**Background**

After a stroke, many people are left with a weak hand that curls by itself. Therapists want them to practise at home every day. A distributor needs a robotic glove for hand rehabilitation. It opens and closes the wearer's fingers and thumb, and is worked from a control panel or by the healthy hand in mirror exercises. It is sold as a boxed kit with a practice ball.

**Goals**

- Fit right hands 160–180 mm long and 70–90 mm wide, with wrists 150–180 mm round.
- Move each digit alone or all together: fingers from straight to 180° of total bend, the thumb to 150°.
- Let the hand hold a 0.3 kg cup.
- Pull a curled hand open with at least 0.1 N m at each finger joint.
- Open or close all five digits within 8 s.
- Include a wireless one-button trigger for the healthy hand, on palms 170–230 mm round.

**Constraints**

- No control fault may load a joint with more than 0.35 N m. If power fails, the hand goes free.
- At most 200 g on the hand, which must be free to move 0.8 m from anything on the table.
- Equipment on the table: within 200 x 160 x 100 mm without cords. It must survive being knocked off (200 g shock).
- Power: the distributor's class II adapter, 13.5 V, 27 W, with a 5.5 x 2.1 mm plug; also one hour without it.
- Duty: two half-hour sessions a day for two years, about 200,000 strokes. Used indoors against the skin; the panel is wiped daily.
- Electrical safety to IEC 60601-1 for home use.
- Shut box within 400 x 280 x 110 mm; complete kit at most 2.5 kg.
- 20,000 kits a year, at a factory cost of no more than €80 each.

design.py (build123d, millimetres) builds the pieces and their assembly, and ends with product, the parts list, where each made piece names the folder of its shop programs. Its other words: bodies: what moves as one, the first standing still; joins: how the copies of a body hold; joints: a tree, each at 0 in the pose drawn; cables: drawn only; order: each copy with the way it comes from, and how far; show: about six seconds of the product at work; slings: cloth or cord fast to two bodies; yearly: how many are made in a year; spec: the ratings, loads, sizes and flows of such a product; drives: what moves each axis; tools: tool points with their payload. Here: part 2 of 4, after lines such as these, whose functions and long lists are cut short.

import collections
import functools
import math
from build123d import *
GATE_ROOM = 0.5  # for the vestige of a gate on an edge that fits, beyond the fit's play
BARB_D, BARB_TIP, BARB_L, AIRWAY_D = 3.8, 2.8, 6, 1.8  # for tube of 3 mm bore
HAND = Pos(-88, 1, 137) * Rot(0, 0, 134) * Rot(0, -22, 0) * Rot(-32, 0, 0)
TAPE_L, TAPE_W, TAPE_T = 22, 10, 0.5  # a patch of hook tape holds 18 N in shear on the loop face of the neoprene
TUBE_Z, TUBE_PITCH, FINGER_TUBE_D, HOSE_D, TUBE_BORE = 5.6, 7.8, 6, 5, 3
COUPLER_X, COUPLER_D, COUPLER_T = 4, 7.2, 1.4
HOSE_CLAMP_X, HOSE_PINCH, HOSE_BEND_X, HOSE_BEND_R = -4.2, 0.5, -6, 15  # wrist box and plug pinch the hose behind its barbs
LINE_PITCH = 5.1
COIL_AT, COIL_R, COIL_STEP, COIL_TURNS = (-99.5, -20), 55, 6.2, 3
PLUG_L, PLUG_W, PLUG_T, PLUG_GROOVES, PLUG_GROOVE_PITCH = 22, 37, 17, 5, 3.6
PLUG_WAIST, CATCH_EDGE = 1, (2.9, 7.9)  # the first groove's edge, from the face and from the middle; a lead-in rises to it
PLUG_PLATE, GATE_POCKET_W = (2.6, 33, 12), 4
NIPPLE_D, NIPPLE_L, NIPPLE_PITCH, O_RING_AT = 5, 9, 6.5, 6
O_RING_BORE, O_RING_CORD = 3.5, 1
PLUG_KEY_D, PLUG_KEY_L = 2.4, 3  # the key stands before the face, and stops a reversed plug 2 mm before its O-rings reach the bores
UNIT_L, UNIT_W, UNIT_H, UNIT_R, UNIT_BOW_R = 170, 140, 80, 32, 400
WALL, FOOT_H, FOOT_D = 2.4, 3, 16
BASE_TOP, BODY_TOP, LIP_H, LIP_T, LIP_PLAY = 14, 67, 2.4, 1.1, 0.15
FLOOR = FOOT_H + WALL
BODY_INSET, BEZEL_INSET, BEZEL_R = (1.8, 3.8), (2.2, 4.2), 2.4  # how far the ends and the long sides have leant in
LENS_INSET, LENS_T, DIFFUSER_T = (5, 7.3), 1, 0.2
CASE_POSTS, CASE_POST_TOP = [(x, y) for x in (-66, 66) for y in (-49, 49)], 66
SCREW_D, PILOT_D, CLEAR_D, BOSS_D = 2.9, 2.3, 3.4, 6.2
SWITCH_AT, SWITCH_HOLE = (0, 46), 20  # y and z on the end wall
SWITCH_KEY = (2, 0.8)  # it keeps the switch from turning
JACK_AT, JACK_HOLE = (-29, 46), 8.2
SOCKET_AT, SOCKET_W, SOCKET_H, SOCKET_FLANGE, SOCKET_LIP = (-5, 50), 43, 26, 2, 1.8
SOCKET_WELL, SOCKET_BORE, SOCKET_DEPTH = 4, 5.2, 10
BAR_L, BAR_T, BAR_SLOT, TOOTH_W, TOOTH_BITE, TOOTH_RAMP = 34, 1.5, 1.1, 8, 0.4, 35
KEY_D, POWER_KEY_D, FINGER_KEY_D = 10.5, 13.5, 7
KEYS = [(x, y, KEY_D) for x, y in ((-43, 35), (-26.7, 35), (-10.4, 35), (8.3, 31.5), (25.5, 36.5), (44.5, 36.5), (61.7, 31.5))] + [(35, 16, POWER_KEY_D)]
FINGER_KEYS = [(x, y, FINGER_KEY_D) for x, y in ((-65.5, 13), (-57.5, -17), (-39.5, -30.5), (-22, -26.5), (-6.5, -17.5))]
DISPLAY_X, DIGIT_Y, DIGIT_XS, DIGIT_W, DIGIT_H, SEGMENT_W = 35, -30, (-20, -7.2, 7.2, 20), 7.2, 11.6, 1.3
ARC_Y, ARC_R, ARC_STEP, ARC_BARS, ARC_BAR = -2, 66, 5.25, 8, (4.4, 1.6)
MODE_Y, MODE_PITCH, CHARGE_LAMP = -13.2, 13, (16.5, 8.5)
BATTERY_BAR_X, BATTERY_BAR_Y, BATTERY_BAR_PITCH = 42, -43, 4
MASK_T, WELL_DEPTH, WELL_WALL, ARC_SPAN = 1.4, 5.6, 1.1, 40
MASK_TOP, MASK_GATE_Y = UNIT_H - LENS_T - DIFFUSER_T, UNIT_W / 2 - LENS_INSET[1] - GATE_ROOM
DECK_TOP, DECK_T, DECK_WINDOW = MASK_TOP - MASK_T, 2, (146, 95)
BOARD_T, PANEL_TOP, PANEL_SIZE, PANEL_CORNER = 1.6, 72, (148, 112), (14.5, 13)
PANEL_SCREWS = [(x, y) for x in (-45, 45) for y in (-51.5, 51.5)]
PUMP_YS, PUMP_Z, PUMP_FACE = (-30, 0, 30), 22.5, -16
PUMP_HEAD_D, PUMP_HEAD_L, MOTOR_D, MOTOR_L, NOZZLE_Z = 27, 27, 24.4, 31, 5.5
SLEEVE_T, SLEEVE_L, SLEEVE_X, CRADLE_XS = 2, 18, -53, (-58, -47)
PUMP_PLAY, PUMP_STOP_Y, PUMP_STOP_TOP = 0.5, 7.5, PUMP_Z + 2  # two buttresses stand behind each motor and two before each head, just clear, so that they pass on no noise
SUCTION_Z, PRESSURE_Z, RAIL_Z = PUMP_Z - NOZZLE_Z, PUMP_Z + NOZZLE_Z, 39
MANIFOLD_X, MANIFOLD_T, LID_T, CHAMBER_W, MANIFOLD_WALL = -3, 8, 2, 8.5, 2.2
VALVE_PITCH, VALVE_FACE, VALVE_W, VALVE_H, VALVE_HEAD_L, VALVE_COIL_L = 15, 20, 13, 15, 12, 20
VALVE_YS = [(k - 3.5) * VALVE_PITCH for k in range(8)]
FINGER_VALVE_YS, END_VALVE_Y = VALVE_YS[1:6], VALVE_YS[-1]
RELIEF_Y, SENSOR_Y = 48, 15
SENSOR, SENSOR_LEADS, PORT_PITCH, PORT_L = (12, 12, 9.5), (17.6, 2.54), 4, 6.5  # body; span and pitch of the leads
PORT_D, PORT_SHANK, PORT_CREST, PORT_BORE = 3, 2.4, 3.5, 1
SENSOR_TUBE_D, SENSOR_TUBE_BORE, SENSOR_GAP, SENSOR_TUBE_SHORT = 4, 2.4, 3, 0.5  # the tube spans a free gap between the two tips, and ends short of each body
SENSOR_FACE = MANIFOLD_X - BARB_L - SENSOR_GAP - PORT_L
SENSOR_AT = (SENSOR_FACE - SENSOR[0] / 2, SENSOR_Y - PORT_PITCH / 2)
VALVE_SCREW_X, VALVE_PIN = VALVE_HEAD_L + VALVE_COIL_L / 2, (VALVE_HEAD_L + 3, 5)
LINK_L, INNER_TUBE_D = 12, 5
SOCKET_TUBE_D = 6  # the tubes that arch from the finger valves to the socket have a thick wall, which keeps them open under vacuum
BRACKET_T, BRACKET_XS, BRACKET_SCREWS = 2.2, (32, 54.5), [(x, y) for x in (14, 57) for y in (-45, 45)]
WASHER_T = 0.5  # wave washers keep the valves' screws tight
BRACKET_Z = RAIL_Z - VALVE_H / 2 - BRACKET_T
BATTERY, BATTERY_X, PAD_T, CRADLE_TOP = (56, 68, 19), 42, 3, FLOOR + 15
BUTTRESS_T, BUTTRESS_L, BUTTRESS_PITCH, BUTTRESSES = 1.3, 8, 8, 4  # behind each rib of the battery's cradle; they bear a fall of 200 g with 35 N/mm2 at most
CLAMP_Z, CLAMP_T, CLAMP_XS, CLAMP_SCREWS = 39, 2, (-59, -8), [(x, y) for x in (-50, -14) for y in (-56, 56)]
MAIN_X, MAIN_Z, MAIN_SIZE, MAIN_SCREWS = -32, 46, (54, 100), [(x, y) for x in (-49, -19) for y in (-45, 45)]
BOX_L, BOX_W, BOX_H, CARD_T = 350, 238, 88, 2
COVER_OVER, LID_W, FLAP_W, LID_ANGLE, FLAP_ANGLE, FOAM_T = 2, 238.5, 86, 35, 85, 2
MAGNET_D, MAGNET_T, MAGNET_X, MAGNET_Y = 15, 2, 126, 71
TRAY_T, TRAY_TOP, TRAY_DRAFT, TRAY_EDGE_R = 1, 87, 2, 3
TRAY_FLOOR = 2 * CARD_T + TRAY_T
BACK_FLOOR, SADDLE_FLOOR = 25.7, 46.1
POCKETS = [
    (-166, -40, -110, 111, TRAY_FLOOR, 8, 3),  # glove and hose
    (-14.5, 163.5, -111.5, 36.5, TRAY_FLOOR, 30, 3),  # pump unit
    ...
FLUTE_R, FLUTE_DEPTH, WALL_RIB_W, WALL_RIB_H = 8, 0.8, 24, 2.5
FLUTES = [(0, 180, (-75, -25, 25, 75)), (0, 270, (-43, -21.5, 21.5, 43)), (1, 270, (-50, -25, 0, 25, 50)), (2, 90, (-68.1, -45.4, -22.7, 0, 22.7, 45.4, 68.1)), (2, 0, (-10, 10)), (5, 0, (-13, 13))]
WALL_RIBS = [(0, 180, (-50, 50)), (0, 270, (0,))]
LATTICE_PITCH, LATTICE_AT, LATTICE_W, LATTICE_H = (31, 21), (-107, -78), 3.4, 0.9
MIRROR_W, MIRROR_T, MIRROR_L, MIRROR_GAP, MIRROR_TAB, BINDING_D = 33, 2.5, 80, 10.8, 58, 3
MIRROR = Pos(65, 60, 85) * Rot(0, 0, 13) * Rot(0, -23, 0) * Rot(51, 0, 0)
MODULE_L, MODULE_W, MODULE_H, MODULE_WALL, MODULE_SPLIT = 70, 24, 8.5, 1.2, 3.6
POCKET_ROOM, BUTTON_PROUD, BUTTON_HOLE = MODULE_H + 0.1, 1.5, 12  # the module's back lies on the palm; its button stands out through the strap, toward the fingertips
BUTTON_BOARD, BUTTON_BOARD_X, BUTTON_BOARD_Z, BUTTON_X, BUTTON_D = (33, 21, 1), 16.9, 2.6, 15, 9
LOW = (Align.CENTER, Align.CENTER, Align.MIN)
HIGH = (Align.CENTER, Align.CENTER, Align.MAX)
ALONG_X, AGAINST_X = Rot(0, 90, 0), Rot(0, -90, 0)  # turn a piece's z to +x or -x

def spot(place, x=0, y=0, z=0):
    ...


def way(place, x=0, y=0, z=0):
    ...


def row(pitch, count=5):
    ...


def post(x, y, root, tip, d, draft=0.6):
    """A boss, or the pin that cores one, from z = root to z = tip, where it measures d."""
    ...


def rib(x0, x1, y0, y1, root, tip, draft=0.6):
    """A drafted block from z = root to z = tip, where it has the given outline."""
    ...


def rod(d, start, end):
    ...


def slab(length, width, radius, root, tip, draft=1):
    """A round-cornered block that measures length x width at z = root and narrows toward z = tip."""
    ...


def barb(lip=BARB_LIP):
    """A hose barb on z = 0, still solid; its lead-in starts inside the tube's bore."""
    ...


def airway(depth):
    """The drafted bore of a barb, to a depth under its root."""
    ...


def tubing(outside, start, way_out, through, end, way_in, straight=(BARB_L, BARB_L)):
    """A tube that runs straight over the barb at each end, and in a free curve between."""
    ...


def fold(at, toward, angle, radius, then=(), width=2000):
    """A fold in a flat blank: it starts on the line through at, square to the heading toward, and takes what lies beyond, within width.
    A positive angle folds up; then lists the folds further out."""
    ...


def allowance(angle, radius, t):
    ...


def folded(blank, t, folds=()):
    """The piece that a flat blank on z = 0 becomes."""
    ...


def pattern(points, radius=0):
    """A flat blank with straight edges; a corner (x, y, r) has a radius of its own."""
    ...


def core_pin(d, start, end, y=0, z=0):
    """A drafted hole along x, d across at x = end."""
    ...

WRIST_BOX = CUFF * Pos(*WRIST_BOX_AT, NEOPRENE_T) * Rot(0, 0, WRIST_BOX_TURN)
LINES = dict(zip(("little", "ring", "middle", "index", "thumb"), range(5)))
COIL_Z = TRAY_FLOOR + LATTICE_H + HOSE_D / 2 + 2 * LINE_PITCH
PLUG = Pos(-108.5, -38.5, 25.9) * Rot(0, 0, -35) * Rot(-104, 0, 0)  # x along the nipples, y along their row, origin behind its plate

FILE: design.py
@functools.cache
def hose_stations():
    """Along the hose, from the wrist box round the coil to the plug: middle, direction of the row of lines, their pitch."""
    box, down = HAND * WRIST_BOX, Vector(0, 0, -1)
    across, bend = way(box, 0, 1), box * Pos(HOSE_BEND_X, 0, TUBE_Z - HOSE_BEND_R)
    stations = [(spot(bend * Rot(0, -a, 0), 0, 0, HOSE_BEND_R), across, pitch) for a, pitch in ((0, TUBE_PITCH), (30, 7.7), (60, 7.3))]
    stations += [(Vector(p), Vector(w), LINE_PITCH) for p, w in (((-66, 3, 72), (-0.7, -0.6, -0.4)), ((-72, 21, 45), (-0.6, -0.45, -0.65)), ((-84, 32, 24), (-0.25, -0.2, -0.95)))]
    for a in range(105, 91 + 360 * COIL_TURNS, 15):
        r = COIL_R - COIL_STEP * (a - 90) / 360
        stations.append((Vector(COIL_AT[0] + r * math.cos(math.radians(a)), COIL_AT[1] + r * math.sin(math.radians(a)), COIL_Z), down, LINE_PITCH))
    stations += [(Vector(-116, 11, COIL_Z + 1), down, LINE_PITCH), (Vector(-129, -1, COIL_Z + 3.5), down, 5.3), (Vector(-132, -14, COIL_Z + 6), way(PLUG, 0, 1) + down, 5.9)]
    return stations + [(spot(PLUG, PLUG_PLATE[0] - PLUG_L), way(PLUG, 0, 1), NIPPLE_PITCH)]


def hose_line(digit):
    """One of the five lines of the ribbon hose, in the box's coordinates; the webs between the lines aren't drawn"""
    k, stations, box = LINES[digit] - 2, hose_stations(), HAND * WRIST_BOX
    back, forward = way(box, -1), way(PLUG, 1)
    middle = Edge.make_spline([p for p, _, _ in stations], [back, forward], scale=False)
    points = []
    for point, across, pitch in stations[1:-1]:
        tangent = middle.tangent_at(point)
        points.append(point + (across - tangent * across.dot(tangent)).normalized() * (k * pitch))
    start, end = spot(box, COUPLER_X - COUPLER_T / 2, k * TUBE_PITCH, TUBE_Z), spot(PLUG, 0, k * NIPPLE_PITCH)
    return tubing(HOSE_D, start, back, points, end, forward, (COUPLER_X - COUPLER_T / 2 - HOSE_BEND_X, PLUG_L - PLUG_PLATE[0]))


def make_thumb_line():
    return hose_line("thumb")


def make_index_line():
    return hose_line("index")


def make_middle_line():
    return hose_line("middle")


def make_ring_line():
    return hose_line("ring")


def make_little_line():
    return hose_line("little")


def plug_airway(y, way):
    """Each half of an airway widens from the middle of the plate."""
    return core_pin(AIRWAY_D - 0.2, way * (NIPPLE_L + 4), PLUG_PLATE[0] / 2, y)


def make_plug_core():
    t, width, height = PLUG_PLATE
    r, groove, root = NIPPLE_D / 2, t + O_RING_AT, O_RING_BORE / 2 + 0.05
    with BuildPart() as core:
        for side in (-1, 1):
            add(rib(0.06, t - 0.06, -width / 2, width / 2, 0, side * height / 2))
        for y in row(NIPPLE_PITCH):
            with BuildSketch():
                with Locations((0, y)):
                    Polygon((1, 0), (t + NIPPLE_L, 0), (t + NIPPLE_L, r - 0.5), (t + NIPPLE_L - 0.8, r), (groove + 0.75, r), (groove + 0.75, root), (groove - 0.75, root), (groove - 0.75, r), (1, r), align=None)
            revolve(axis=Axis((0, y, 0), (1, 0, 0)))
            add(Pos(0.1, y, 0) * AGAINST_X * barb())
            add([plug_airway(y, way) for way in (-1, 1)], mode=Mode.SUBTRACT)
    return core.part


def plug_room(grow=0):
    """The inside of the grip: a seat for the core's plate, a chamber, and the slot that pinches the hose."""
    t, width, height = PLUG_PLATE
    with BuildPart() as room:
        add(ALONG_X * rib(-height / 2 - 0.1 - grow, height / 2 + 0.1 + grow, -width / 2 - 0.15 - grow, width / 2 + 0.15 + grow, t, -grow))
        add(ALONG_X * rib(-GATE_POCKET_W / 2 - grow, GATE_POCKET_W / 2 + grow, -width / 2 - 0.15 - GATE_ROOM - grow, 0, t, -grow))  # a pocket for the core's gate
        add(ALONG_X * slab(height - 2.4 + 2 * grow, width - 0.6 + 2 * grow, 2, 0, t + 2 - PLUG_L - grow, 0.6))
        add(ALONG_X * slab(HOSE_D - HOSE_PINCH + 2 * grow, 4 * NIPPLE_PITCH + HOSE_D + 0.3 + 2 * grow, 2, t + 3 - PLUG_L, t - PLUG_L - 1, 0.6))
    return room.part


def make_plug_grip():
    front, half = PLUG_PLATE[0], PLUG_T / 2
    back, nose = front - PLUG_L, CATCH_EDGE[1] - TOOTH_BITE - 0.2
    with BuildPart() as grip:
        for side in (-1, 1):
            add(rib(back + 0.1, front - 0.1, 0.1 - PLUG_W / 2, PLUG_W / 2 - 0.1, 0, side * half))
        with BuildSketch(Plane.XZ):  # the waist
            with BuildLine():
                for side in (-1, 1):
                    edge = (front - CATCH_EDGE[0], side * CATCH_EDGE[1])
                    ThreePointArc((back - 1, side * half), (back + PLUG_L / 2, side * (half - PLUG_WAIST)), edge)
                    Line(edge, (front + 1, side * nose))
                for x, z in ((back - 1, half), (front + 1, nose)):
                    Line((x, -z), (x, z))
            make_face()
        extrude(amount=PLUG_W, both=True, mode=Mode.INTERSECT)
        fillet([edge for edge in grip.edges() if edge.length > PLUG_L / 2 and abs((edge @ 0.5).Y) > PLUG_W / 4 and abs((edge @ 0.5).Z) > half / 2], 1)
        for x in row(PLUG_GROOVE_PITCH, PLUG_GROOVES):
            for side in (-1, 1):
                add(rib(back + PLUG_L / 2 + x - 0.7, back + PLUG_L / 2 + x + 0.7, 1.5 - PLUG_W / 2, PLUG_W / 2 - 1.5, side * (half + 1), side * (half - 2.2), 8), mode=Mode.SUBTRACT)
        add(rod(PLUG_KEY_D, (front - 4, PLUG_W / 2 - 0.2, 0), (front + PLUG_KEY_L, PLUG_W / 2 - 0.2, 0)))
        add(plug_room(), mode=Mode.SUBTRACT)
    return grip.part


def make_o_ring():
    with BuildPart() as ring:
        Torus((O_RING_BORE + O_RING_CORD) / 2, O_RING_CORD / 2)
    return ring.part


# ================================================================ pump unit: housing
def unit_outline(inset, more=0, z=0):
    """The housing's plan, set in at the ends and along the sides; the user's side is bowed."""
    x, y, bow = UNIT_L / 2 - inset[0] - more, UNIT_W / 2 - inset[1] - more, UNIT_BOW_R - more
    corner = y - bow + math.sqrt(bow**2 - x**2)
    with BuildSketch() as plan:
        with BuildLine():
            Polyline((-x, corner), (-x, -y), (x, -y), (x, corner))
            ThreePointArc((x, corner), (0, y), (-x, corner))
        make_face()
        fillet(plan.vertices(), UNIT_R - inset[0] - more)
    return Pos(0, 0, z) * plan.face()


def lean(z):
    """How far the outside has leant in at a height."""
    if z <= BASE_TOP:
        return ((BASE_TOP - z) * 0.04,) * 2
    (z0, low), (z1, high) = ((BASE_TOP, (0, 0)), (BODY_TOP, BODY_INSET)) if z <= BODY_TOP else ((BODY_TOP, BODY_INSET), (UNIT_H, BEZEL_INSET))
    return tuple(a + (b - a) * (z - z0) / (z1 - z0) for a, b in zip(low, high))


def hull(z0, z1, more=0, then=None):
    """The housing between two heights, more under its outside (then, at the upper one)."""
    return Solid.make_loft([unit_outline(lean(z), m, z).outer_wire() for z, m in ((z0, more), (z1, more if then is None else then))], True)


def on_wall(side, y, z):
    """A place on an end wall, with its z pointing out."""
    return Plane((side * (UNIT_L / 2 - lean(z)[0]), y, z), (0, side, 0), (side * (BODY_TOP - BASE_TOP), 0, BODY_INSET[0])).location


SWITCH, JACK, SOCKET = on_wall(-1, *SWITCH_AT), on_wall(-1, *JACK_AT), on_wall(1, *SOCKET_AT)
SADDLE_D = MOTOR_D + 2 * SLEEVE_T - 1.3  # the foam sleeves are squeezed by a third


def saddles(root, tip):
    """Two ribs that take the three pumps by their sleeves."""
    reach = PUMP_YS[-1] + SADDLE_D / 2 + 1.6
    with BuildPart() as ribs:
        for x in CRADLE_XS:
            add(rib(x - 0.65, x + 0.65, -reach, reach, root, tip))
        for y in PUMP_YS:
            add(rod(SADDLE_D, (-UNIT_L, y, PUMP_Z), (0, y, PUMP_Z)), mode=Mode.SUBTRACT)
    return ribs.part


def buttress(length, top, heel=FLOOR):
    """A gusset that backs a face at x = 0 up to top, and falls to heel at x = length."""
    with BuildPart() as gusset:
        with BuildSketch(Plane.XZ):
            add(pattern([(-1, 0), (length + 1, 0), (length + 1, heel - 0.4), (length, heel), (BUTTRESS_T, top), (-1, top)]))
        extrude(amount=BUTTRESS_T, both=True)
        add(rib(0, length, -BUTTRESS_T / 2, BUTTRESS_T / 2, FLOOR - 0.5, top + 1), mode=Mode.INTERSECT)
    return gusset.part


def buttresses():
    """They stop the pumps at both ends, and back the battery's cradle; those next to an end wall run into it."""
    (x, y, _), wall, back = BATTERY, UNIT_L / 2 - WALL + 0.4, Rot(0, 0, 180)
    motors, cradle = PUMP_FACE - PUMP_HEAD_L - MOTOR_L - PUMP_PLAY, x / 2 + 1
    behind, ahead = buttress(wall + motors, PUMP_STOP_TOP, BASE_TOP - 1), buttress(BUTTRESS_L + 3, PUMP_STOP_TOP)
    tied, free = buttress(wall - BATTERY_X - cradle, CRADLE_TOP - 1, BASE_TOP - 1), buttress(BUTTRESS_L, CRADLE_TOP - 1)
    found = [place for pump in PUMP_YS for off in (-PUMP_STOP_Y, PUMP_STOP_Y) for place in (Pos(motors, pump + off) * back * behind, Pos(PUMP_FACE + PUMP_PLAY, pump + off) * ahead)]
    for off in row(BUTTRESS_PITCH, BUTTRESSES):
        found += [Pos(BATTERY_X + cradle, off) * tied, Pos(BATTERY_X - cradle, off) * back * free]
        found += [Pos(BATTERY_X + 2 + off, side * (y / 2 + 1.1)) * Rot(0, 0, side * 90) * free for side in (-1, 1)]
    return found


VENTS = [(x, y) for x in (-38, -33, -28, -23, -18) for y in (-30, 0, 30)]


def make_base():
    root, (x, y, _) = FLOOR - 0.5, BATTERY
    with BuildPart() as room:
        add(hull(FLOOR, BASE_TOP, WALL))
        fillet(room.edges().group_by(Axis.Z)[0], 5 - WALL)
    with BuildPart() as base:
        add(hull(FOOT_H, BASE_TOP))
        fillet(base.edges().group_by(Axis.Z)[0], 5)
        add(hull(BASE_TOP, BASE_TOP + LIP_H, WALL - LIP_T))
        add(room.part, mode=Mode.SUBTRACT)
        extrude(unit_outline((0, 0), WALL, BASE_TOP), LIP_H, dir=(0, 0, 1), mode=Mode.SUBTRACT)
        add([post(*at, root, CASE_POST_TOP, 9.2) for at in CASE_POSTS])
        add([saddles(root, PUMP_Z - 3), *buttresses()])
        add([post(*at, root, CLAMP_Z, 2 * SCREW_D) for at in CLAMP_SCREWS] + [post(*at, root, BRACKET_Z, 2 * SCREW_D) for at in BRACKET_SCREWS])
        for side in (-1, 1):
            wall = side * (y / 2 + 1.1)
            add(rib(BATTERY_X - 12, BATTERY_X + 16, wall - 0.6, wall + 0.6, root, CRADLE_TOP))
            end = BATTERY_X + side * (x / 2 + 1)
            add(rib(end - 0.65, end + 0.65, -13.5, 13.5, root, CRADLE_TOP))
            add(rib(MANIFOLD_X - 4, MANIFOLD_X + MANIFOLD_T + LID_T + 4, side * 17 - 0.7, side * 17 + 0.7, root, PUMP_Z))
            add(rib(MANIFOLD_X - 0.15, MANIFOLD_X + MANIFOLD_T + LID_T + 0.15, side * 17 - 3, side * 17 + 3, PUMP_Z + 1, MANIFOLD_LOW), mode=Mode.SUBTRACT)
        for at in CASE_POSTS:
            add(post(*at, FOOT_H, CASE_POST_TOP - 2, 6.2), mode=Mode.SUBTRACT)
            add(rod(CLEAR_D, (*at, CASE_POST_TOP - 3), (*at, CASE_POST_TOP)), mode=Mode.SUBTRACT)
        for top, places in ((CLAMP_Z, CLAMP_SCREWS), (BRACKET_Z, BRACKET_SCREWS)):
            add([post(*at, top, top - 10, PILOT_D - 0.1, 0.5) for at in places], mode=Mode.SUBTRACT)
            add([post(*at, FOOT_H, top - 11.5, 2.8, 0.8) for at in places], mode=Mode.SUBTRACT)
        with BuildSketch(Plane.XY.offset(FOOT_H)):
            with Locations(*VENTS):
                SlotOverall(20, 2, rotation=90)
        extrude(amount=WALL, mode=Mode.SUBTRACT)
    return base.part


def wall_openings():
    """The holes for switch, jack and socket."""
    holes = [core_pin(d, -UNIT_L / 2, spot(place).X + WALL + 1, *at) for place, d, at in ((SWITCH, SWITCH_HOLE, SWITCH_AT), (JACK, JACK_HOLE, JACK_AT))]
    (y, z), key = SWITCH_AT, SWITCH_KEY[0] / 2 + 0.1
    holes.append(ALONG_X * rib(-z - SWITCH_HOLE / 2 - SWITCH_KEY[1], -z, y - key, y + key, -UNIT_L / 2, spot(SWITCH).X + WALL + 1))
    return holes + [Pos(spot(SOCKET)) * ALONG_X * slab(SOCKET_H + 0.5, SOCKET_W + 0.5, 3.2, 1, -WALL - 1, 0.6)]


def make_body():
    with BuildPart() as body:
        add(hull(BASE_TOP, BODY_TOP))
        add(hull(BODY_TOP, BODY_TOP + LIP_H, WALL - LIP_T))
        add(hull(BASE_TOP, BODY_TOP, WALL), mode=Mode.SUBTRACT)
        add(hull(BODY_TOP, BODY_TOP + LIP_H, WALL), mode=Mode.SUBTRACT)
        add(hull(BASE_TOP, BASE_TOP + LIP_H + 0.2, WALL - LIP_T - LIP_PLAY), mode=Mode.SUBTRACT)
        add(wall_openings(), mode=Mode.SUBTRACT)
    return body.part


def cut_corners(length, width, corner, z=0, radius=1.5):
    """A rectangle that keeps clear of the four case posts."""
    x, y = length / 2, width / 2
    quarter = [(x, y - corner[1]), (x - corner[0], y - corner[1]), (x - corner[0], y)]
    half = quarter + [(-u, v) for u, v in quarter[::-1]]
    return Pos(0, 0, z) * pattern(half + [(-u, -v) for u, v in half], radius).faces()[0]


def make_bezel():
    under = DECK_TOP - DECK_T
    with BuildPart() as room:
        add(hull(BODY_TOP, under, WALL))
        fillet(room.edges().group_by(Axis.Z)[-1], WALL / 2)
    with BuildPart() as bezel:
        add(hull(BODY_TOP, UNIT_H))
        fillet(bezel.edges().group_by(Axis.Z)[-1], BEZEL_R)
        add(room.part, mode=Mode.SUBTRACT)
        add(hull(BODY_TOP, BODY_TOP + LIP_H + 0.2, WALL - LIP_T - LIP_PLAY), mode=Mode.SUBTRACT)
        extrude(unit_outline(LENS_INSET, -0.15, DECK_TOP), UNIT_H - DECK_TOP, dir=(0, 0, 1), mode=Mode.SUBTRACT)
        extrude(cut_corners(*DECK_WINDOW, (11.5, 5)), UNIT_H, dir=(0, 0, 1), mode=Mode.SUBTRACT)
        add([post(*at, under + 0.5, CASE_POST_TOP, BOSS_D) for at in CASE_POSTS] + [post(*at, under + 0.5, PANEL_TOP, 4.8) for at in PANEL_SCREWS])
        add([post(*at, CASE_POST_TOP, under, PILOT_D - 0.1, 0.5) for at in CASE_POSTS], mode=Mode.SUBTRACT)
        add([rod(1.75, (*at, PANEL_TOP), (*at, DECK_TOP)) for at in PANEL_SCREWS], mode=Mode.SUBTRACT)
    return bezel.part


def lens_blank():
    return unit_outline(LENS_INSET), LENS_T, []


def make_lens():
    return folded(*lens_blank())


def diffuser_blank():
    return unit_outline(LENS_INSET), DIFFUSER_T, []


def make_diffuser():
    return folded(*diffuser_blank())


def lamps():
    """The display's windows by group, each (x, y, length, width, turn) over its LED."""
    w, h = DIGIT_W / 2, DIGIT_H / 2
    groups = {}
    for n, x in enumerate(DIGIT_XS):
        flat = [(DISPLAY_X + x, DIGIT_Y + y, DIGIT_W - 2.4, SEGMENT_W, 0) for y in (-h, 0, h)]
        groups[f"digit {n + 1}"] = flat + [(DISPLAY_X + x + u, DIGIT_Y + v, h - 2, SEGMENT_W, 90) for u in (-w, w) for v in (-h / 2, h / 2)]
    groups["colon"] = [(DISPLAY_X, DIGIT_Y + y, 1.8, SEGMENT_W, 90) for y in (-h / 2, h / 2)]
    groups["level"] = [(DISPLAY_X + ARC_R * math.sin(math.radians(a)), ARC_Y - ARC_R * (1 - math.cos(math.radians(a))), *ARC_BAR, -a) for a in row(ARC_STEP, ARC_BARS)]
    groups["mode"] = [(DISPLAY_X + x, MODE_Y, 3.4 if x else 6, 3.8, 0) for x in row(MODE_PITCH, 3)]
    groups["battery"] = [(BATTERY_BAR_X + k * BATTERY_BAR_PITCH, BATTERY_BAR_Y, 3, 1.8, 90) for k in range(5)]
    groups["charge"] = [(*CHARGE_LAMP, 1.8, 1.8, 0)]
    return groups

def make_light_mask():
    """The plate under the lens: a well for each lamp, a hole for each touch spring."""
    under, low = MASK_TOP - MASK_T, MASK_TOP - WELL_DEPTH
    block = lambda x, y, length, width, turn, more, root: Pos(x, y) * Rot(0, 0, turn) * rib(-length / 2 - more, length / 2 + more, -width / 2 - more, width / 2 + more, root, low)
    groups = lamps()
    with BuildPart() as mask:
        extrude(unit_outline(LENS_INSET, 0, under), MASK_T, dir=(0, 0, 1))
        split(bisect_by=Plane.XZ.offset(-MASK_GATE_Y))  # the gate's flat, on the crown of the bowed side
        digit = (DIGIT_W + SEGMENT_W, DIGIT_H + SEGMENT_W, 0)
        blocks = [(DISPLAY_X + x, DIGIT_Y, *digit) for x in DIGIT_XS] + [(DISPLAY_X, DIGIT_Y, 5, DIGIT_H - 3, 0), (BATTERY_BAR_X + 2 * BATTERY_BAR_PITCH, BATTERY_BAR_Y, 4 * BATTERY_BAR_PITCH + 1.8, 3, 0)]
        add([block(*b, WELL_WALL, under + 0.3) for b in blocks + groups["mode"] + groups["charge"]])
        with BuildSketch(Plane.XY.offset(under)):  # the wells of the arc stand in one curved bar
            with BuildLine():
                CenterArc((DISPLAY_X, ARC_Y - ARC_R), ARC_R, 90 - ARC_SPAN / 2, ARC_SPAN)
                offset(amount=ARC_BAR[1] / 2 + WELL_WALL + 0.1)
            make_face()
        extrude(amount=under - low, dir=(0, 0, -1), taper=0.6)
        underside = mask.faces().filter_by_position(Axis.Z, under - 0.01, under + 0.01).sort_by(SortBy.AREA)[-1]
        fillet([edge for root in underside.inner_wires() for edge in root.edges()], WELL_WALL / 2)
        add([block(*window, 0, MASK_TOP) for group in groups.values() for window in group], mode=Mode.SUBTRACT)
        add([post(DISPLAY_X + x, DIGIT_Y + y, low, under, 2.2) for x in DIGIT_XS for y in (-DIGIT_H / 4, DIGIT_H / 4)], mode=Mode.SUBTRACT)
        add([rod(d + 0.6, (x, y, under), (x, y, MASK_TOP)) for x, y, d in KEYS + FINGER_KEYS], mode=Mode.SUBTRACT)
    return mask.part


def touch_spring(d):
    with BuildPart() as spring:
        Cylinder(d / 2, MASK_TOP - PANEL_TOP, align=LOW)
        Hole(d / 2 - 0.7)
    return spring.part


def make_key_spring():
    return touch_spring(KEY_D)


def make_power_spring():
    return touch_spring(POWER_KEY_D)


def make_finger_spring():
    return touch_spring(FINGER_KEY_D)


def make_panel_board():
    with BuildPart() as board:
        extrude(cut_corners(*PANEL_SIZE, PANEL_CORNER), BOARD_T, dir=(0, 0, 1))
        with Locations(*PANEL_SCREWS):
            Hole(1.25)
    return board.part


def make_main_board():
    with BuildPart() as board:
        with BuildSketch():
            with Locations((MAIN_X, 0)):
                RectangleRounded(*MAIN_SIZE, 2)
        extrude(amount=BOARD_T)
        with Locations(*MAIN_SCREWS):
            Hole(1.25)
    return board.part


def bar_windows():
    """The floor of the well is open under both spring bars."""
    y0, y1 = CATCH_EDGE[1] - TOOTH_BITE - 0.2, PLUG_T / 2 + 0.3 + BAR_T + BAR_SLOT
    return [Rot(0, 0, turn) * rib(-BAR_L / 2, BAR_L / 2, y0, y1, -SOCKET_WELL - 2, -SOCKET_WELL, 1) for turn in (0, 180)]


def tooth():
    """On the bar toward +y: a lead-in, a land, and the ramp that holds."""
    wall, tip = PLUG_T / 2 + 0.3, CATCH_EDGE[1] - TOOTH_BITE
    run = lambda y: CATCH_EDGE[0] - SOCKET_WELL + (CATCH_EDGE[1] - y) / math.tan(math.radians(TOOTH_RAMP))
    profile = [(wall + 0.5, SOCKET_LIP), (wall, SOCKET_LIP), (tip, run(tip) + 0.3), (tip, run(tip)), (wall - 0.3, run(wall - 0.3)), (wall - 0.25, -SOCKET_WELL), (wall + 0.5, -SOCKET_WELL)]
    with BuildPart() as catch:
        with BuildSketch(Plane.YZ):
            add(pattern(profile))
        extrude(amount=TOOTH_W / 2, both=True)
        add(rib(0.15 - TOOTH_W / 2, TOOTH_W / 2 - 0.15, 0, 2 * wall, -SOCKET_WELL, SOCKET_LIP + 0.1, 1), mode=Mode.INTERSECT)
    return catch.part


def make_socket():
    floor, slot = -SOCKET_WELL - SOCKET_DEPTH - 1.4, PLUG_T / 2 + 0.3 + BAR_T
    with BuildPart() as socket:
        add(slab(SOCKET_W + 2 * SOCKET_FLANGE, SOCKET_H + 2 * SOCKET_FLANGE, 5, 0, SOCKET_LIP))
        fillet(socket.edges().group_by(Axis.Z)[-1], 0.8)
        add(slab(SOCKET_W, SOCKET_H, 3, 0, -SOCKET_WELL - 1.8))
        add(slab(4 * NIPPLE_PITCH + SOCKET_BORE + 3.2, SOCKET_BORE + 3.2, SOCKET_BORE / 2 + 1.5, -SOCKET_WELL - 1, floor))
        add(slab(PLUG_W + 0.6, PLUG_T + 0.6, 0.8, SOCKET_LIP, -SOCKET_WELL), mode=Mode.SUBTRACT)
        add(post(PLUG_W / 2 - 0.2, 0, SOCKET_LIP, -SOCKET_WELL - PLUG_KEY_L - 0.5, PLUG_KEY_D + 0.4), mode=Mode.SUBTRACT)
        add(bar_windows(), mode=Mode.SUBTRACT)
        for turn in (Rot(0, 0, 0), Rot(0, 0, 180)):
            add([turn * rib(-BAR_L / 2, BAR_L / 2, slot, slot + BAR_SLOT, root, 0) for root in (SOCKET_LIP, -SOCKET_WELL - 1)], mode=Mode.SUBTRACT)
            add(turn * tooth())
        for x in row(NIPPLE_PITCH):
            add(Pos(x, 0, floor) * Rot(180, 0, 0) * barb(0))
            add(post(x, 0, -SOCKET_WELL, -SOCKET_WELL - SOCKET_DEPTH, SOCKET_BORE - 0.1, 0.5), mode=Mode.SUBTRACT)
            add(post(x, 0, -SOCKET_WELL, -SOCKET_WELL - 0.6, SOCKET_BORE, 25), mode=Mode.SUBTRACT)
            add(Pos(x, 0, floor) * Rot(180, 0, 0) * airway(2), mode=Mode.SUBTRACT)
    return socket.part


# ================================================================ pump unit: air block
MANIFOLD = Plane((MANIFOLD_X, 0, 0), (0, 1, 0), (1, 0, 0)).location  # its x is the unit's y, its y the unit's z
MANIFOLD_LOW = SUCTION_Z - CHAMBER_W / 2 - MANIFOLD_WALL
MANIFOLD_SIZE = (2 * END_VALVE_Y + CHAMBER_W + 2 * MANIFOLD_WALL, RAIL_Z - SUCTION_Z + CHAMBER_W + 2 * MANIFOLD_WALL)
PUMP_PORTS = [(y, z) for y in PUMP_YS for z in (SUCTION_Z, PRESSURE_Z)] + [(RELIEF_Y, PRESSURE_Z)]
RAIL_PORTS, ELBOW_PORTS = [(y, RAIL_Z) for y in VALVE_YS], [(-END_VALVE_Y, SUCTION_Z), (END_VALVE_Y, SUCTION_Z)]
LID_FACE = MANIFOLD_X + MANIFOLD_T + LID_T


def chambers(inset, z):
    """Suction, pressure (with a leg down to its valve's port) and rail."""
    e, h = END_VALVE_Y, CHAMBER_W / 2 - inset
    box = lambda x0, x1, y: [(x0 - h, y - h), (x1 + h, y - h), (x1 + h, y + h), (x0 - h, y + h)]
    pressure = [(-e - h, PRESSURE_Z - h), (e - h, PRESSURE_Z - h), (e - h, SUCTION_Z - h), (e + h, SUCTION_Z - h), (e + h, PRESSURE_Z + h), (-e - h, PRESSURE_Z + h)]
    return [Pos(0, 0, z) * pattern(points, 1.2).faces()[0] for points in (box(-e, e - 2 * NOZZLE_Z, SUCTION_Z), pressure, box(-e, e, RAIL_Z))]


def make_manifold():
    with BuildPart() as manifold:
        add(Pos(0, PRESSURE_Z) * slab(*MANIFOLD_SIZE, 3.4, MANIFOLD_T, 0, 0.6))
        fillet(manifold.edges().group_by(Axis.Z)[0], 1.5 * LID_T)
        for chamber in chambers(0, MANIFOLD_T):
            extrude(chamber, MANIFOLD_T - LID_T, dir=(0, 0, -1), taper=0.8, mode=Mode.SUBTRACT)
        fillet(manifold.faces().filter_by(Plane.XY).group_by(Axis.Z)[1].edges(), LID_T / 2)
        add([Pos(x, y) * Rot(180, 0, 0) * barb(0) for x, y in PUMP_PORTS])
        add([Pos(x, y) * Rot(180, 0, 0) * airway(LID_T + 0.5) for x, y in PUMP_PORTS], mode=Mode.SUBTRACT)
        with Locations(Pos(SENSOR_Y, RAIL_Z) * Rot(180, 0, 0)):  # the sensor's barb, as slim as its port
            Cone(PORT_D / 2, PORT_D / 2 - 0.1, BARB_L - 1, align=LOW)
            with Locations((0, 0, BARB_L - 1)):
                Cone(PORT_D / 2 - 0.1, SENSOR_TUBE_BORE / 2 - 0.1, 1, align=LOW)
        add(post(SENSOR_Y, RAIL_Z, LID_T + 0.5, -BARB_L, PORT_BORE + 0.1), mode=Mode.SUBTRACT)
    return manifold.part


def make_manifold_lid():
    with BuildPart() as lid:
        add(Pos(0, PRESSURE_Z) * slab(*MANIFOLD_SIZE, 3.4, 0, LID_T))
        for chamber in chambers(0.2, 0):  # tongues that locate it; the ridge that melts in welding isn't drawn
            extrude(chamber, 0.8, dir=(0, 0, -1))
        add([Pos(x, y, LID_T) * barb(0) for x, y in RAIL_PORTS + ELBOW_PORTS])
        add([Pos(x, y, LID_T) * airway(LID_T + 1) for x, y in RAIL_PORTS + ELBOW_PORTS], mode=Mode.SUBTRACT)
    return lid.part


PUMP_TAG = (-PUMP_HEAD_L - MOTOR_L - 1.5, 8)  # the motor's two solder tags: x, and z to either side


def make_pump_head():
    """Crank case, three-cup diaphragm and valve head; the inlet lies under the outlet."""
    with BuildPart() as head:
        add(rod(PUMP_HEAD_D, (-PUMP_HEAD_L, 0, 0), (0, 0, 0)))
        chamfer(head.edges().filter_by(GeomType.CIRCLE), 0.8)
        for x in (-4, -8, -14):
            add(rod(PUMP_HEAD_D + 1, (x, 0, 0), (x - 0.4, 0, 0)) - rod(PUMP_HEAD_D - 0.8, (0, 0, 0), (-PUMP_HEAD_L, 0, 0)), mode=Mode.SUBTRACT)
        for z in (-NOZZLE_Z, NOZZLE_Z):
            add(Pos(0, 0, z) * ALONG_X * barb())
            add(rod(AIRWAY_D, (-3, 0, z), (BARB_L, 0, z)), mode=Mode.SUBTRACT)
    return head.part


def make_pump_motor():
    back = -PUMP_HEAD_L - MOTOR_L
    with BuildPart() as motor:
        add(rod(MOTOR_D, (back, 0, 0), (-PUMP_HEAD_L, 0, 0)))
        chamfer(motor.edges().filter_by(GeomType.CIRCLE), 0.6)
        add(rod(6.4, (back - 1.5, 0, 0), (back, 0, 0)))
        with Locations(*[(PUMP_TAG[0], 0, side * PUMP_TAG[1]) for side in (-1, 1)]):
            Box(3.2, 2, 0.5)
    return motor.part


def pump_sleeve_blank():
    length = allowance(356, MOTOR_D / 2, SLEEVE_T)
    return pattern([(-0.3, -SLEEVE_L / 2), (length + 0.3, -SLEEVE_L / 2), (length + 0.3, SLEEVE_L / 2), (-0.3, SLEEVE_L / 2)]), SLEEVE_T, [fold((0, 0), 0, 356, MOTOR_D / 2)]


def make_pump_sleeve():
    return folded(*pump_sleeve_blank())


def make_pump_clamp():
    (x0, x1), top = CLAMP_XS, CLAMP_Z + CLAMP_T
    with BuildPart() as clamp:
        with BuildSketch(Plane.XY.offset(CLAMP_Z)):
            with Locations(((x0 + x1) / 2, 0)):
                RectangleRounded(x1 - x0, 2 * MAIN_SCREWS[1][1] + 8, 3)
            with Locations(*[(x, y - math.copysign(4, y)) for x, y in CLAMP_SCREWS]):
                SlotCenterToCenter(8, 8, rotation=90)
            with Locations((-28, -20), (-28, 20)):
                RectangleRounded(26, 34, 4, mode=Mode.SUBTRACT)
            with Locations((PUMP_FACE, SENSOR_AT[1])):
                Rectangle(20, SENSOR[1] + 3, mode=Mode.SUBTRACT)
        extrude(amount=CLAMP_T)
        add(saddles(CLAMP_Z + 0.5, PUMP_Z + 3))
        add([post(*at, top - 0.5, MAIN_Z, 4.8) for at in MAIN_SCREWS])
        add([post(*at, MAIN_Z, top - 0.8, 1.7, 0.5) for at in MAIN_SCREWS], mode=Mode.SUBTRACT)
        add([rod(CLEAR_D, (*at, CLAMP_Z), (*at, top)) for at in CLAMP_SCREWS], mode=Mode.SUBTRACT)
    return clamp.part


VALVE_END = VALVE_HEAD_L + VALVE_COIL_L


def valve(side):
    """Three-way valve, its side port up or down. Side up: the face is open to the side at rest, and to the capped tail when powered.
    Side down: the side is open to the tail at rest, and to the face when powered. Its plunger isn't drawn"""
    with BuildPart() as body:
        with Locations((VALVE_HEAD_L / 2, 0, 0)):
            Box(VALVE_HEAD_L, VALVE_W - 1, VALVE_W)
        fillet(body.edges().filter_by(Axis.X), 2.5)
        with Locations((VALVE_SCREW_X, 0, 0)):
            Box(VALVE_COIL_L, VALVE_W, VALVE_H)
            Box(VALVE_COIL_L - 3, VALVE_W, VALVE_H - 4, mode=Mode.SUBTRACT)
        add(rod(VALVE_H - 3.6, (VALVE_HEAD_L + 1, 0, 0), (VALVE_END - 1, 0, 0)))  # the coil in its steel frame
        add([AGAINST_X * barb(), Pos(VALVE_HEAD_L / 2, 0, side * VALVE_W / 2) * Rot(90 - side * 90, 0, 0) * barb(), rod(3, (VALVE_END, 0, 0), (VALVE_END + 4, 0, 0))])
        add([rod(0.8, (VALVE_PIN[0], y, VALVE_H / 2), (VALVE_PIN[0], y, VALVE_H / 2 + 2)) for y in (-VALVE_PIN[1], VALVE_PIN[1])])
        add(rod(AIRWAY_D, (-BARB_L, 0, 0), (2, 0, 0)), mode=Mode.SUBTRACT)
        add(rod(AIRWAY_D, (VALVE_HEAD_L / 2, 0, side * 3), (VALVE_HEAD_L / 2, 0, side * VALVE_H)), mode=Mode.SUBTRACT)
        add(rod(AIRWAY_D, (VALVE_END - 1, 0, 0), (VALVE_END + 4, 0, 0)), mode=Mode.SUBTRACT)
        add(rod(2, (VALVE_SCREW_X, 0, -VALVE_H / 2), (VALVE_SCREW_X, 0, 4 - VALVE_H / 2)), mode=Mode.SUBTRACT)
    return body.part


def make_finger_valve():
    return valve(1)


def make_reversing_valve():
    return valve(-1)


def make_vent_valve():
    return valve(1)


def make_valve_cap():
    with BuildPart() as cap:
        Cylinder(2.4, 5, align=LOW)
        fillet(cap.edges().group_by(Axis.Z)[-1], 1.5)
        Cylinder(1.2, 3.7, align=LOW, mode=Mode.SUBTRACT)
    return cap.part


def make_pressure_sensor():
    """Drawn about the point midway between its ports, on the face that carries them."""
    board, (span, pitch) = MAIN_Z - RAIL_Z, SENSOR_LEADS
    r, shank = PORT_D / 2, PORT_SHANK / 2
    with BuildPart() as sensor:
        with Locations((-SENSOR[0] / 2, 0, board)):
            Box(*SENSOR, align=HIGH)
            with Locations(*[(x, 0) for x in row(pitch, 4)]):
                Box(1, span, 0.3, align=HIGH)
        for y in row(PORT_PITCH, 2):
            with BuildSketch():
                with Locations((0, y)):
                    Polygon((0, 0), (PORT_L, 0), (PORT_L, shank), (PORT_CREST, r), (PORT_CREST, shank), (0, shank), align=None)
            revolve(axis=Axis((0, y, 0), (1, 0, 0)))
            add(rod(PORT_BORE, (-2, y, 0), (PORT_L, y, 0)), mode=Mode.SUBTRACT)
    return sensor.part


def make_sensor_tube():
    with BuildPart() as tube:
        Cylinder(SENSOR_TUBE_D / 2, MANIFOLD_X - SENSOR_FACE - 2 * SENSOR_TUBE_SHORT)
        Hole(SENSOR_TUBE_BORE / 2)
    return tube.part


def make_valve_bracket():
    """A ribbed bridge on four posts: it carries the valves and holds the battery down."""
    (x0, x1), top, low = BRACKET_XS, BRACKET_Z + BRACKET_T, FLOOR + BATTERY[2] + 0.7 * PAD_T
    (front, _), (back, side) = BRACKET_SCREWS[0], BRACKET_SCREWS[-1]
    with BuildPart() as bracket:
        with BuildSketch(Plane.XY.offset(BRACKET_Z)):
            with Locations(((x0 + x1) / 2, 0)):
                RectangleRounded(x1 - x0, 2 * END_VALVE_Y + VALVE_W, 1.5)
            with Locations(*[((front + back) / 2, y) for y in (-side, side)]):
                SlotCenterToCenter(back - front, 7.4)
        extrude(amount=BRACKET_T)
        add([rib(x0 + 2, x1 - 4.5, y - 0.75, y + 0.75, top - 0.5, top + 2.5) for y in row(VALVE_PITCH, len(VALVE_YS) - 1)])  # they keep the valves square
        add(rib(x1 - 2, x1 - 0.3, 5 - side, side - 5, top - 0.5, top + 4))
        add([rib(x - 0.8, x + 0.8, -side, side, BRACKET_Z + 0.5, low) for x in (x0 + 1.5, x0 + 5.5, x1 - 7.5, x1 - 3.5)])  # they press the battery's pad
        add([rib(front + 4.5, back - 4.5, y - 0.8, y + 0.8, BRACKET_Z + 0.5, BRACKET_Z - 5) for y in (-side, side)])
        add([rod(2.4, (VALVE_FACE + VALVE_SCREW_X, y, BRACKET_Z), (VALVE_FACE + VALVE_SCREW_X, y, top)) for y in VALVE_YS], mode=Mode.SUBTRACT)
        add([rod(CLEAR_D, (*at, BRACKET_Z), (*at, top)) for at in BRACKET_SCREWS], mode=Mode.SUBTRACT)
    return bracket.part


def make_link_tube():
    with BuildPart() as tube:
        Cylinder(INNER_TUBE_D / 2, LINK_L)
        Hole(TUBE_BORE / 2)
    return tube.part


SIDE_PORT_X, ON_BARB = VALVE_FACE + VALVE_HEAD_L / 2, (BARB_L - 0.5, BARB_L - 0.5)


def make_elbow_tube():
    top = RAIL_Z - VALVE_W / 2 - 0.5
    r = top - ON_BARB[0] - SUCTION_Z
    bend = [(SIDE_PORT_X - r + r * math.cos(a), 0, SUCTION_Z + r - r * math.sin(a)) for a in (math.pi / 6, math.pi / 3)]
    return tubing(INNER_TUBE_D, (SIDE_PORT_X, 0, top), (0, 0, -1), bend, (LID_FACE + 0.5, 0, SUCTION_Z), (-1, 0, 0), (ON_BARB[0], SIDE_PORT_X - r - LID_FACE - 0.5))


def socket_tube(k):
    y, port = FINGER_VALVE_YS[k], row(NIPPLE_PITCH)[k]
    foot, r = RAIL_Z + VALVE_W / 2 + 0.5, 12
    arch = [(SIDE_PORT_X + r - r * math.cos(math.radians(a)), y + share * (SOCKET_AT[0] + port - y), foot + ON_BARB[0] + r * math.sin(math.radians(a))) for a, share in ((45, 0.12), (90, 0.42), (140, 0.78))]
    return tubing(SOCKET_TUBE_D, (SIDE_PORT_X, y, foot), (0, 0, 1), arch, spot(SOCKET, port, 0, -SOCKET_WELL - SOCKET_DEPTH - 1.9), way(SOCKET, 0, 0, 1), ON_BARB)


def make_socket_tube_a():
    return socket_tube(0)


def make_socket_tube_b():
    return socket_tube(1)


def make_socket_tube_c():
    return socket_tube(2)


def make_socket_tube_d():
    return socket_tube(3)


def make_socket_tube_e():
    return socket_tube(4)


def make_relief_valve():
    with BuildPart() as relief:
        Cylinder(4.2, 16, align=HIGH)
        chamfer(relief.edges().filter_by(GeomType.CIRCLE), 0.8)
        add(barb())
        add([rod(AIRWAY_D, (0, 0, BARB_L), (0, 0, -3)), rod(3, (0, 0, -13), (0, 0, -16))], mode=Mode.SUBTRACT)
    return relief.part


def make_silencer():
    with BuildPart() as silencer:
        Cylinder(3.4, 7, align=LOW)
        fillet(silencer.edges().group_by(Axis.Z)[-1], 1.5)
        Cylinder(1.48, 4.5, align=LOW, mode=Mode.SUBTRACT)
    return silencer.part


def make_battery():
    """Three 18650 cells and their protection board in a shrink sleeve."""
    with BuildPart() as pack:
        Box(*BATTERY, align=LOW)
        fillet(pack.edges().filter_by(Axis.Y), BATTERY[2] / 2 - 0.5)
    return pack.part


def battery_pad_blank():
    return pattern([(-13, -31), (13, -31), (13, 31), (-13, 31)], 2), PAD_T, []


def make_battery_pad():
    return folded(*battery_pad_blank())


# ================================================================ standard parts
SWITCH_BEZEL, SWITCH_LIP, SWITCH_DEPTH, SWITCH_BALL, SWITCH_TIP, SWITCH_TAB = 23, 2, 14, 16.6, 10, (4.8, 0.8, 8)
SWITCH_TABS, JACK_TAGS, JACK_DEPTH = (-3.5, 3.5), (-2, 2), 13


def make_switch_body():
    r = SWITCH_HOLE / 2 - 0.15
    with BuildPart() as body:
        Cylinder(SWITCH_BEZEL / 2, SWITCH_LIP, align=LOW)
        fillet(body.edges().group_by(Axis.Z)[-1], SWITCH_LIP / 2)
        Cylinder(r, SWITCH_DEPTH, align=HIGH)
        with BuildSketch(Plane.XZ):
            for s in (-1, 1):
                with BuildLine():
                    Polyline((s * (r - 1), -WALL), (s * (r + 0.15), -WALL), (s * (r + 0.7), -WALL - 0.5), (s * (r - 0.2), 1 - SWITCH_DEPTH), (s * (r - 1), 1 - SWITCH_DEPTH), close=True)
                make_face()
        extrude(amount=1.5, both=True)  # sprung wings that grip behind the wall
        with Locations((0, r, 0)):
            Box(SWITCH_KEY[0], 2 * SWITCH_KEY[1], 2 * WALL, align=HIGH)
        Sphere(SWITCH_BALL / 2 + 0.2, mode=Mode.SUBTRACT)
        with Locations(*[(0, y, -SWITCH_DEPTH) for y in SWITCH_TABS]):
            Box(*SWITCH_TAB, align=HIGH)
    return body.part


def make_switch_rocker():
    r = SWITCH_BALL / 2
    with BuildPart() as rocker:
        with Locations(Rot(SWITCH_TIP, 0, 0)):
            Sphere(r)
            with Locations((0, 0, -r / 2)):
                Box(2 * r, 2 * r, r, align=HIGH, mode=Mode.SUBTRACT)
            for side, align in ((1, Align.MIN), (-1, Align.MAX)):
                with Locations(Location((0, 0, SWITCH_LIP - 0.2), (side * SWITCH_TIP, 0, 0))):
                    Box(3 * r, 3 * r, 2 * r, align=(Align.CENTER, align, Align.MIN), mode=Mode.SUBTRACT)
    return rocker.part


def make_jack():
    """DC socket 5.5 x 2.1 with an M8 x 1 thread."""
    with BuildPart() as jack:
        Cylinder(5, 2, align=LOW)
        Cylinder(4, 8, align=HIGH)
        Cylinder(3.25, JACK_DEPTH, align=HIGH)
        add(rod(5.7, (0, 0, 2), (0, 0, -7)) - rod(2, (0, 0, 0.5), (0, 0, -7)), mode=Mode.SUBTRACT)
    return jack.part


def make_jack_nut():
    with BuildPart() as nut:
        with BuildSketch():
            RegularPolygon(6.5, 6, major_radius=False)
            Circle(4, mode=Mode.SUBTRACT)
        extrude(amount=4)
    return nut.part


def pan_screw(d, length, head, height, point):
    with BuildPart() as screw:
        Cylinder(head / 2, height, align=LOW)
        fillet(screw.edges().group_by(Axis.Z)[-1], 0.5 * height)
        Cylinder(d / 2, length - point, align=HIGH)
        with Locations((0, 0, point - length)):
            Cone(d / 2 - point / 2, d / 2, point, align=HIGH)
        with Locations((0, 0, height), Location((0, 0, height), (0, 0, 90))):
            Box(0.55 * head, 0.12 * head, 0.55 * height, align=HIGH, mode=Mode.SUBTRACT)
    return screw.part


def make_case_screw():
    return pan_screw(SCREW_D, 9.5, 5.5, 2.4, 2.3)


def make_board_screw():
    return pan_screw(2.2, 6.5, 4.2, 1.8, 1.8)


def make_box_screw():
    return make_board_screw()


def make_valve_washer():
    with BuildPart() as washer:
        Cylinder(2.5, WASHER_T, align=LOW)
        Hole(1.1)
    return washer.part


def make_valve_screw():
    return pan_screw(2, 5, 4, 1.6, 0.25)


def make_foot():
    with BuildPart() as foot:
        Cone(FOOT_D / 2 - 1.3, FOOT_D / 2, FOOT_H, align=HIGH)
    return foot.part


def make_magnet():
    with BuildPart() as magnet:
        Cylinder(MAGNET_D / 2, MAGNET_T, align=LOW)
        chamfer(magnet.edges().filter_by(GeomType.CIRCLE), 0.15)
    return magnet.part


# ================================================================ box and tray
SPINE_Y, SPINE_TOP = BOX_W / 2 + 0.1, BOX_H - 1.5
LID = Pos(0, SPINE_Y + 2 * CARD_T, SPINE_TOP) * Rot(LID_ANGLE, 0, 0) * Pos(0, 0, 2 * CARD_T)  # the inside faces of lid and flap
FLAP = LID * Pos(0, LID_W, CARD_T) * Rot(FLAP_ANGLE, 0, 0) * Pos(0, 0, -CARD_T)


def box_blank():
    x, y = BOX_L / 2 - 2 * CARD_T, BOX_W / 2 - 2 * CARD_T
    turn, wall = allowance(90, CARD_T, CARD_T), BOX_H - 3 * CARD_T
    end, side = BOX_W / 2 - CARD_T - 0.05, BOX_L / 2
    quarter = [(x + turn + wall, end), (x + turn + 2, end), (x + turn + 1, y - 1), (x - 1, y - 1), (x - 1, y + turn + 1), (side, y + turn + 2), (side, y + turn + wall)]
    half = quarter + [(-u, v) for u, v in quarter[::-1]]
    folds = [fold((0, s * y), s * 90, 90, CARD_T, width=BOX_L + 0.2) for s in (1, -1)] + [fold((s * x, 0), 90 - s * 90, 90, CARD_T) for s in (1, -1)]
    return pattern(half + [(-u, -v) for u, v in half]), CARD_T, folds


def make_box():
    return folded(*box_blank())


def cover_blank():
    """Bottom, spine, lid and flap in one board."""
    x, folds, at = BOX_L / 2 + COVER_OVER, [], SPINE_Y - CARD_T
    for angle, then in ((90, SPINE_TOP - 2 * CARD_T), (LID_ANGLE - 90, LID_W), (FLAP_ANGLE, FLAP_W)):
        folds.append((at, angle))
        at += allowance(angle, CARD_T, CARD_T) + then
    chained = []
    for y, angle in folds[::-1]:
        chained = [fold((0, y), 90, angle, CARD_T, chained)]
    return pattern([(-x, -BOX_W / 2 - COVER_OVER), (x, -BOX_W / 2 - COVER_OVER), (x, at), (-x, at)]), CARD_T, chained


def make_cover():
    return folded(*cover_blank())


def lid_foam_blank():
    x = BOX_L / 2 - 4
    return pattern([(-x, 3), (x, 3), (x, LID_W - 4), (-x, LID_W - 4)], 1), FOAM_T, []


def make_lid_foam():
    return folded(*lid_foam_blank())


def flap_liner_blank():
    x = BOX_L / 2 - 2
    with BuildSketch() as liner:
        add(pattern([(-x, 2), (x, 2), (x, FLAP_W - 3), (-x, FLAP_W - 3)], 1))
        with Locations((-MAGNET_X, MAGNET_Y), (MAGNET_X, MAGNET_Y)):
            Circle(MAGNET_D / 2 + 0.5, mode=Mode.SUBTRACT)
    return liner.sketch, CARD_T, []


def make_flap_liner():
    return folded(*flap_liner_blank())


def lattice(drop):
    """The diamond ribs in the floor of the glove's pocket."""
    (px, py), (x0, x1, y0, y1, *_) = LATTICE_PITCH, POCKETS[0]
    slant, z = math.degrees(math.atan2(py, px)), TRAY_FLOOR - drop
    with BuildPart() as bar:
        with BuildSketch(Plane.YZ):
            Polygon((-LATTICE_W / 2 - 0.5, z - 0.5), (LATTICE_W / 2 + 0.5, z - 0.5), (LATTICE_W / 2 - LATTICE_H, z + LATTICE_H), (LATTICE_H - LATTICE_W / 2, z + LATTICE_H), align=None)
        extrude(amount=120, both=True)
    field = rib(x0 + 11, x1 - 11, y0 + 11, y1 - 11, z - 1, z + 2, 55)
    bars = [(Pos(LATTICE_AT[0], LATTICE_AT[1] + k * py) * Rot(0, 0, side * slant) * bar.part).intersect(field) for k in range(-2, 11) for side in (-1, 1)]
    first, *others = [solid for piece in bars if piece for solid in piece.solids() if solid.volume > 30]
    return first.fuse(*others)


@functools.cache
def tray_hollows(grow):
    """All pockets as one solid; grown by the wall, it is the tray's underside."""
    with BuildPart() as hollows:
        for k, (x0, x1, y0, y1, floor, corner, cove) in enumerate(POCKETS):
            with BuildPart(mode=Mode.PRIVATE) as pocket:
                add(Pos((x0 + x1) / 2, (y0 + y1) / 2) * slab(x1 - x0 + 2 * grow, y1 - y0 + 2 * grow, corner + grow, TRAY_TOP, floor - grow, TRAY_DRAFT))
                fillet(pocket.edges().group_by(Axis.Z)[0], cove + grow)
                if k == 0:
                    add(lattice(grow), mode=Mode.SUBTRACT)
            add(pocket.part)
    return hollows.part


TRAY_SIZE = (BOX_L - 2 * CARD_T - 0.6, BOX_W - 2 * CARD_T - 0.6)


def wall_places(rows):
    """Places at the rim of the pockets' walls, with x into the wall."""
    for k, turn, offsets in rows:
        x0, x1, y0, y1, floor, *_ = POCKETS[k]
        reach = (y1 - y0 if turn % 180 else x1 - x0) / 2
        yield from ((Pos((x0 + x1) / 2, (y0 + y1) / 2, TRAY_TOP) * Rot(0, 0, turn) * Pos(reach, offset), TRAY_TOP - floor) for offset in offsets)


def flute(depth, grow):
    length = depth - 2 * FLUTE_R
    with BuildPart() as groove:
        with BuildSketch(Plane.XZ):
            SlotCenterToCenter(2 * length, 2 * (FLUTE_R + grow), rotation=90)
            split(bisect_by=Plane.YZ)
        revolve(axis=Axis.Z)
    return Pos(FLUTE_DEPTH - FLUTE_R, 0) * Rot(0, TRAY_DRAFT, 0) * Rot(0, 0, 180) * groove.part


def wall_rib(depth, grow):
    with BuildPart() as bump:
        add(slab(12 - 2 * grow, WALL_RIB_W - 2 * grow, 5.5 - grow, -grow - 0.1, -depth - 2, -TRAY_DRAFT))
        fillet(bump.edges().group_by(Axis.Z)[-1], TRAY_EDGE_R - grow)
        split(bisect_by=Plane.YZ, keep=Keep.BOTTOM)
    return Pos(6 - WALL_RIB_H, 0) * bump.part


def tray_block(grow, margin=0):
    """All that lies under the tray's face, or under its underside."""
    with BuildPart() as block:
        with Locations((0, 0, TRAY_TOP - grow)):
            Box(TRAY_SIZE[0] + 2 * margin, TRAY_SIZE[1] + 2 * margin, TRAY_TOP + margin, align=HIGH)
        add(tray_hollows(grow), mode=Mode.SUBTRACT)
        sides = collections.defaultdict(list)
        for face in block.faces():
            for edge in face.edges():
                sides[edge].append(face)
        inside = lambda point: point.Z > BACK_FLOOR / 2 and abs(point.X) < TRAY_SIZE[0] / 2 - 1 and abs(point.Y) < TRAY_SIZE[1] / 2 - 1
        sharp = lambda point, faces: faces[0].normal_at(point).get_angle(faces[-1].normal_at(point)) > 5
        fillet([edge for edge, faces in sides.items() if inside(edge @ 0.5) and sharp(edge @ 0.5, faces)], TRAY_EDGE_R - grow)
        add([place * wall_rib(depth, grow) for place, depth in wall_places(WALL_RIBS)])
        add([place * flute(depth, grow) for place, depth in wall_places(FLUTES)], mode=Mode.SUBTRACT)
    return block.part


def make_tray():
    with BuildPart() as tray:
        add(tray_block(0))
        add(tray_block(TRAY_T, 5), mode=Mode.SUBTRACT)
    return tray.part


# ================================================================ mirror strap, with its button module; z out of the face that shows
MIRROR_BACK = -MIRROR_T - MIRROR_GAP  # the inside of its rear layer
MODULE = MIRROR * Pos(0, 0, MIRROR_BACK + MODULE_H) * Rot(0, 180, 0)  # its cover lies on the rear layer, which crosses the palm


def mirror_strap_blank():
    """281 long, for a palm of 170 to 230 round; its inner end curls inside the first fold"""
    outer, inner, y = (MIRROR_T + MIRROR_GAP) / 2, (MIRROR_GAP - TAPE_T) / 2, MIRROR_W / 2
    curl = outer - MIRROR_T - TAPE_T
    second = MIRROR_L / 2 + allowance(180, outer, MIRROR_T) + MIRROR_L
    third = second + allowance(180, inner, MIRROR_T) + MIRROR_L
    start, end = MIRROR_L / 2 - MIRROR_TAB, third + allowance(180, curl, MIRROR_T) + 3
    with BuildSketch() as outline:
        add(pattern([(start, -y, y - 2), (end, -y, 2), (end, y, 2), (start, y, y - 2)]))
        with Locations((second - MIRROR_L / 2 + BUTTON_X, 0)):
            Circle(BUTTON_HOLE / 2, mode=Mode.SUBTRACT)
    return outline.sketch, MIRROR_T, [fold((MIRROR_L / 2, 0), 0, -180, outer, [fold((second, 0), 0, -180, inner, [fold((third, 0), 0, -180, curl)])])]


def make_mirror_strap():
    return folded(*mirror_strap_blank())

def make_strap_binding():
    y, half, t = (MIRROR_W + BINDING_D) / 2, MIRROR_L / 2, MIRROR_T / 2
    tab, r, back = half - MIRROR_TAB - BINDING_D / 2, y - 2, MIRROR_BACK - t
    with BuildPart() as binding:
        with BuildLine() as edge:
            FilletPolyline((half, -y, t), (tab, -y, t), (tab, y, t), (half, y, t), radius=r)
            for side in (-y, y):
                ThreePointArc((half, side, t), (half + (t - back) / 2, side, (t + back) / 2), (half, side, back))
                Line((half, side, back), (-half, side, back))
                ThreePointArc((-half, side, back), (-half + (t + back) / 2, side, (back - t) / 2), (-half, side, -t))
                Line((-half, side, -t), (tab + 2, side, -t))
        with BuildSketch(Plane((tab + 2, -y, -t), z_dir=(1, 0, 0))):
            Circle(BINDING_D / 2)
        sweep(path=edge.wire())
    return binding.part
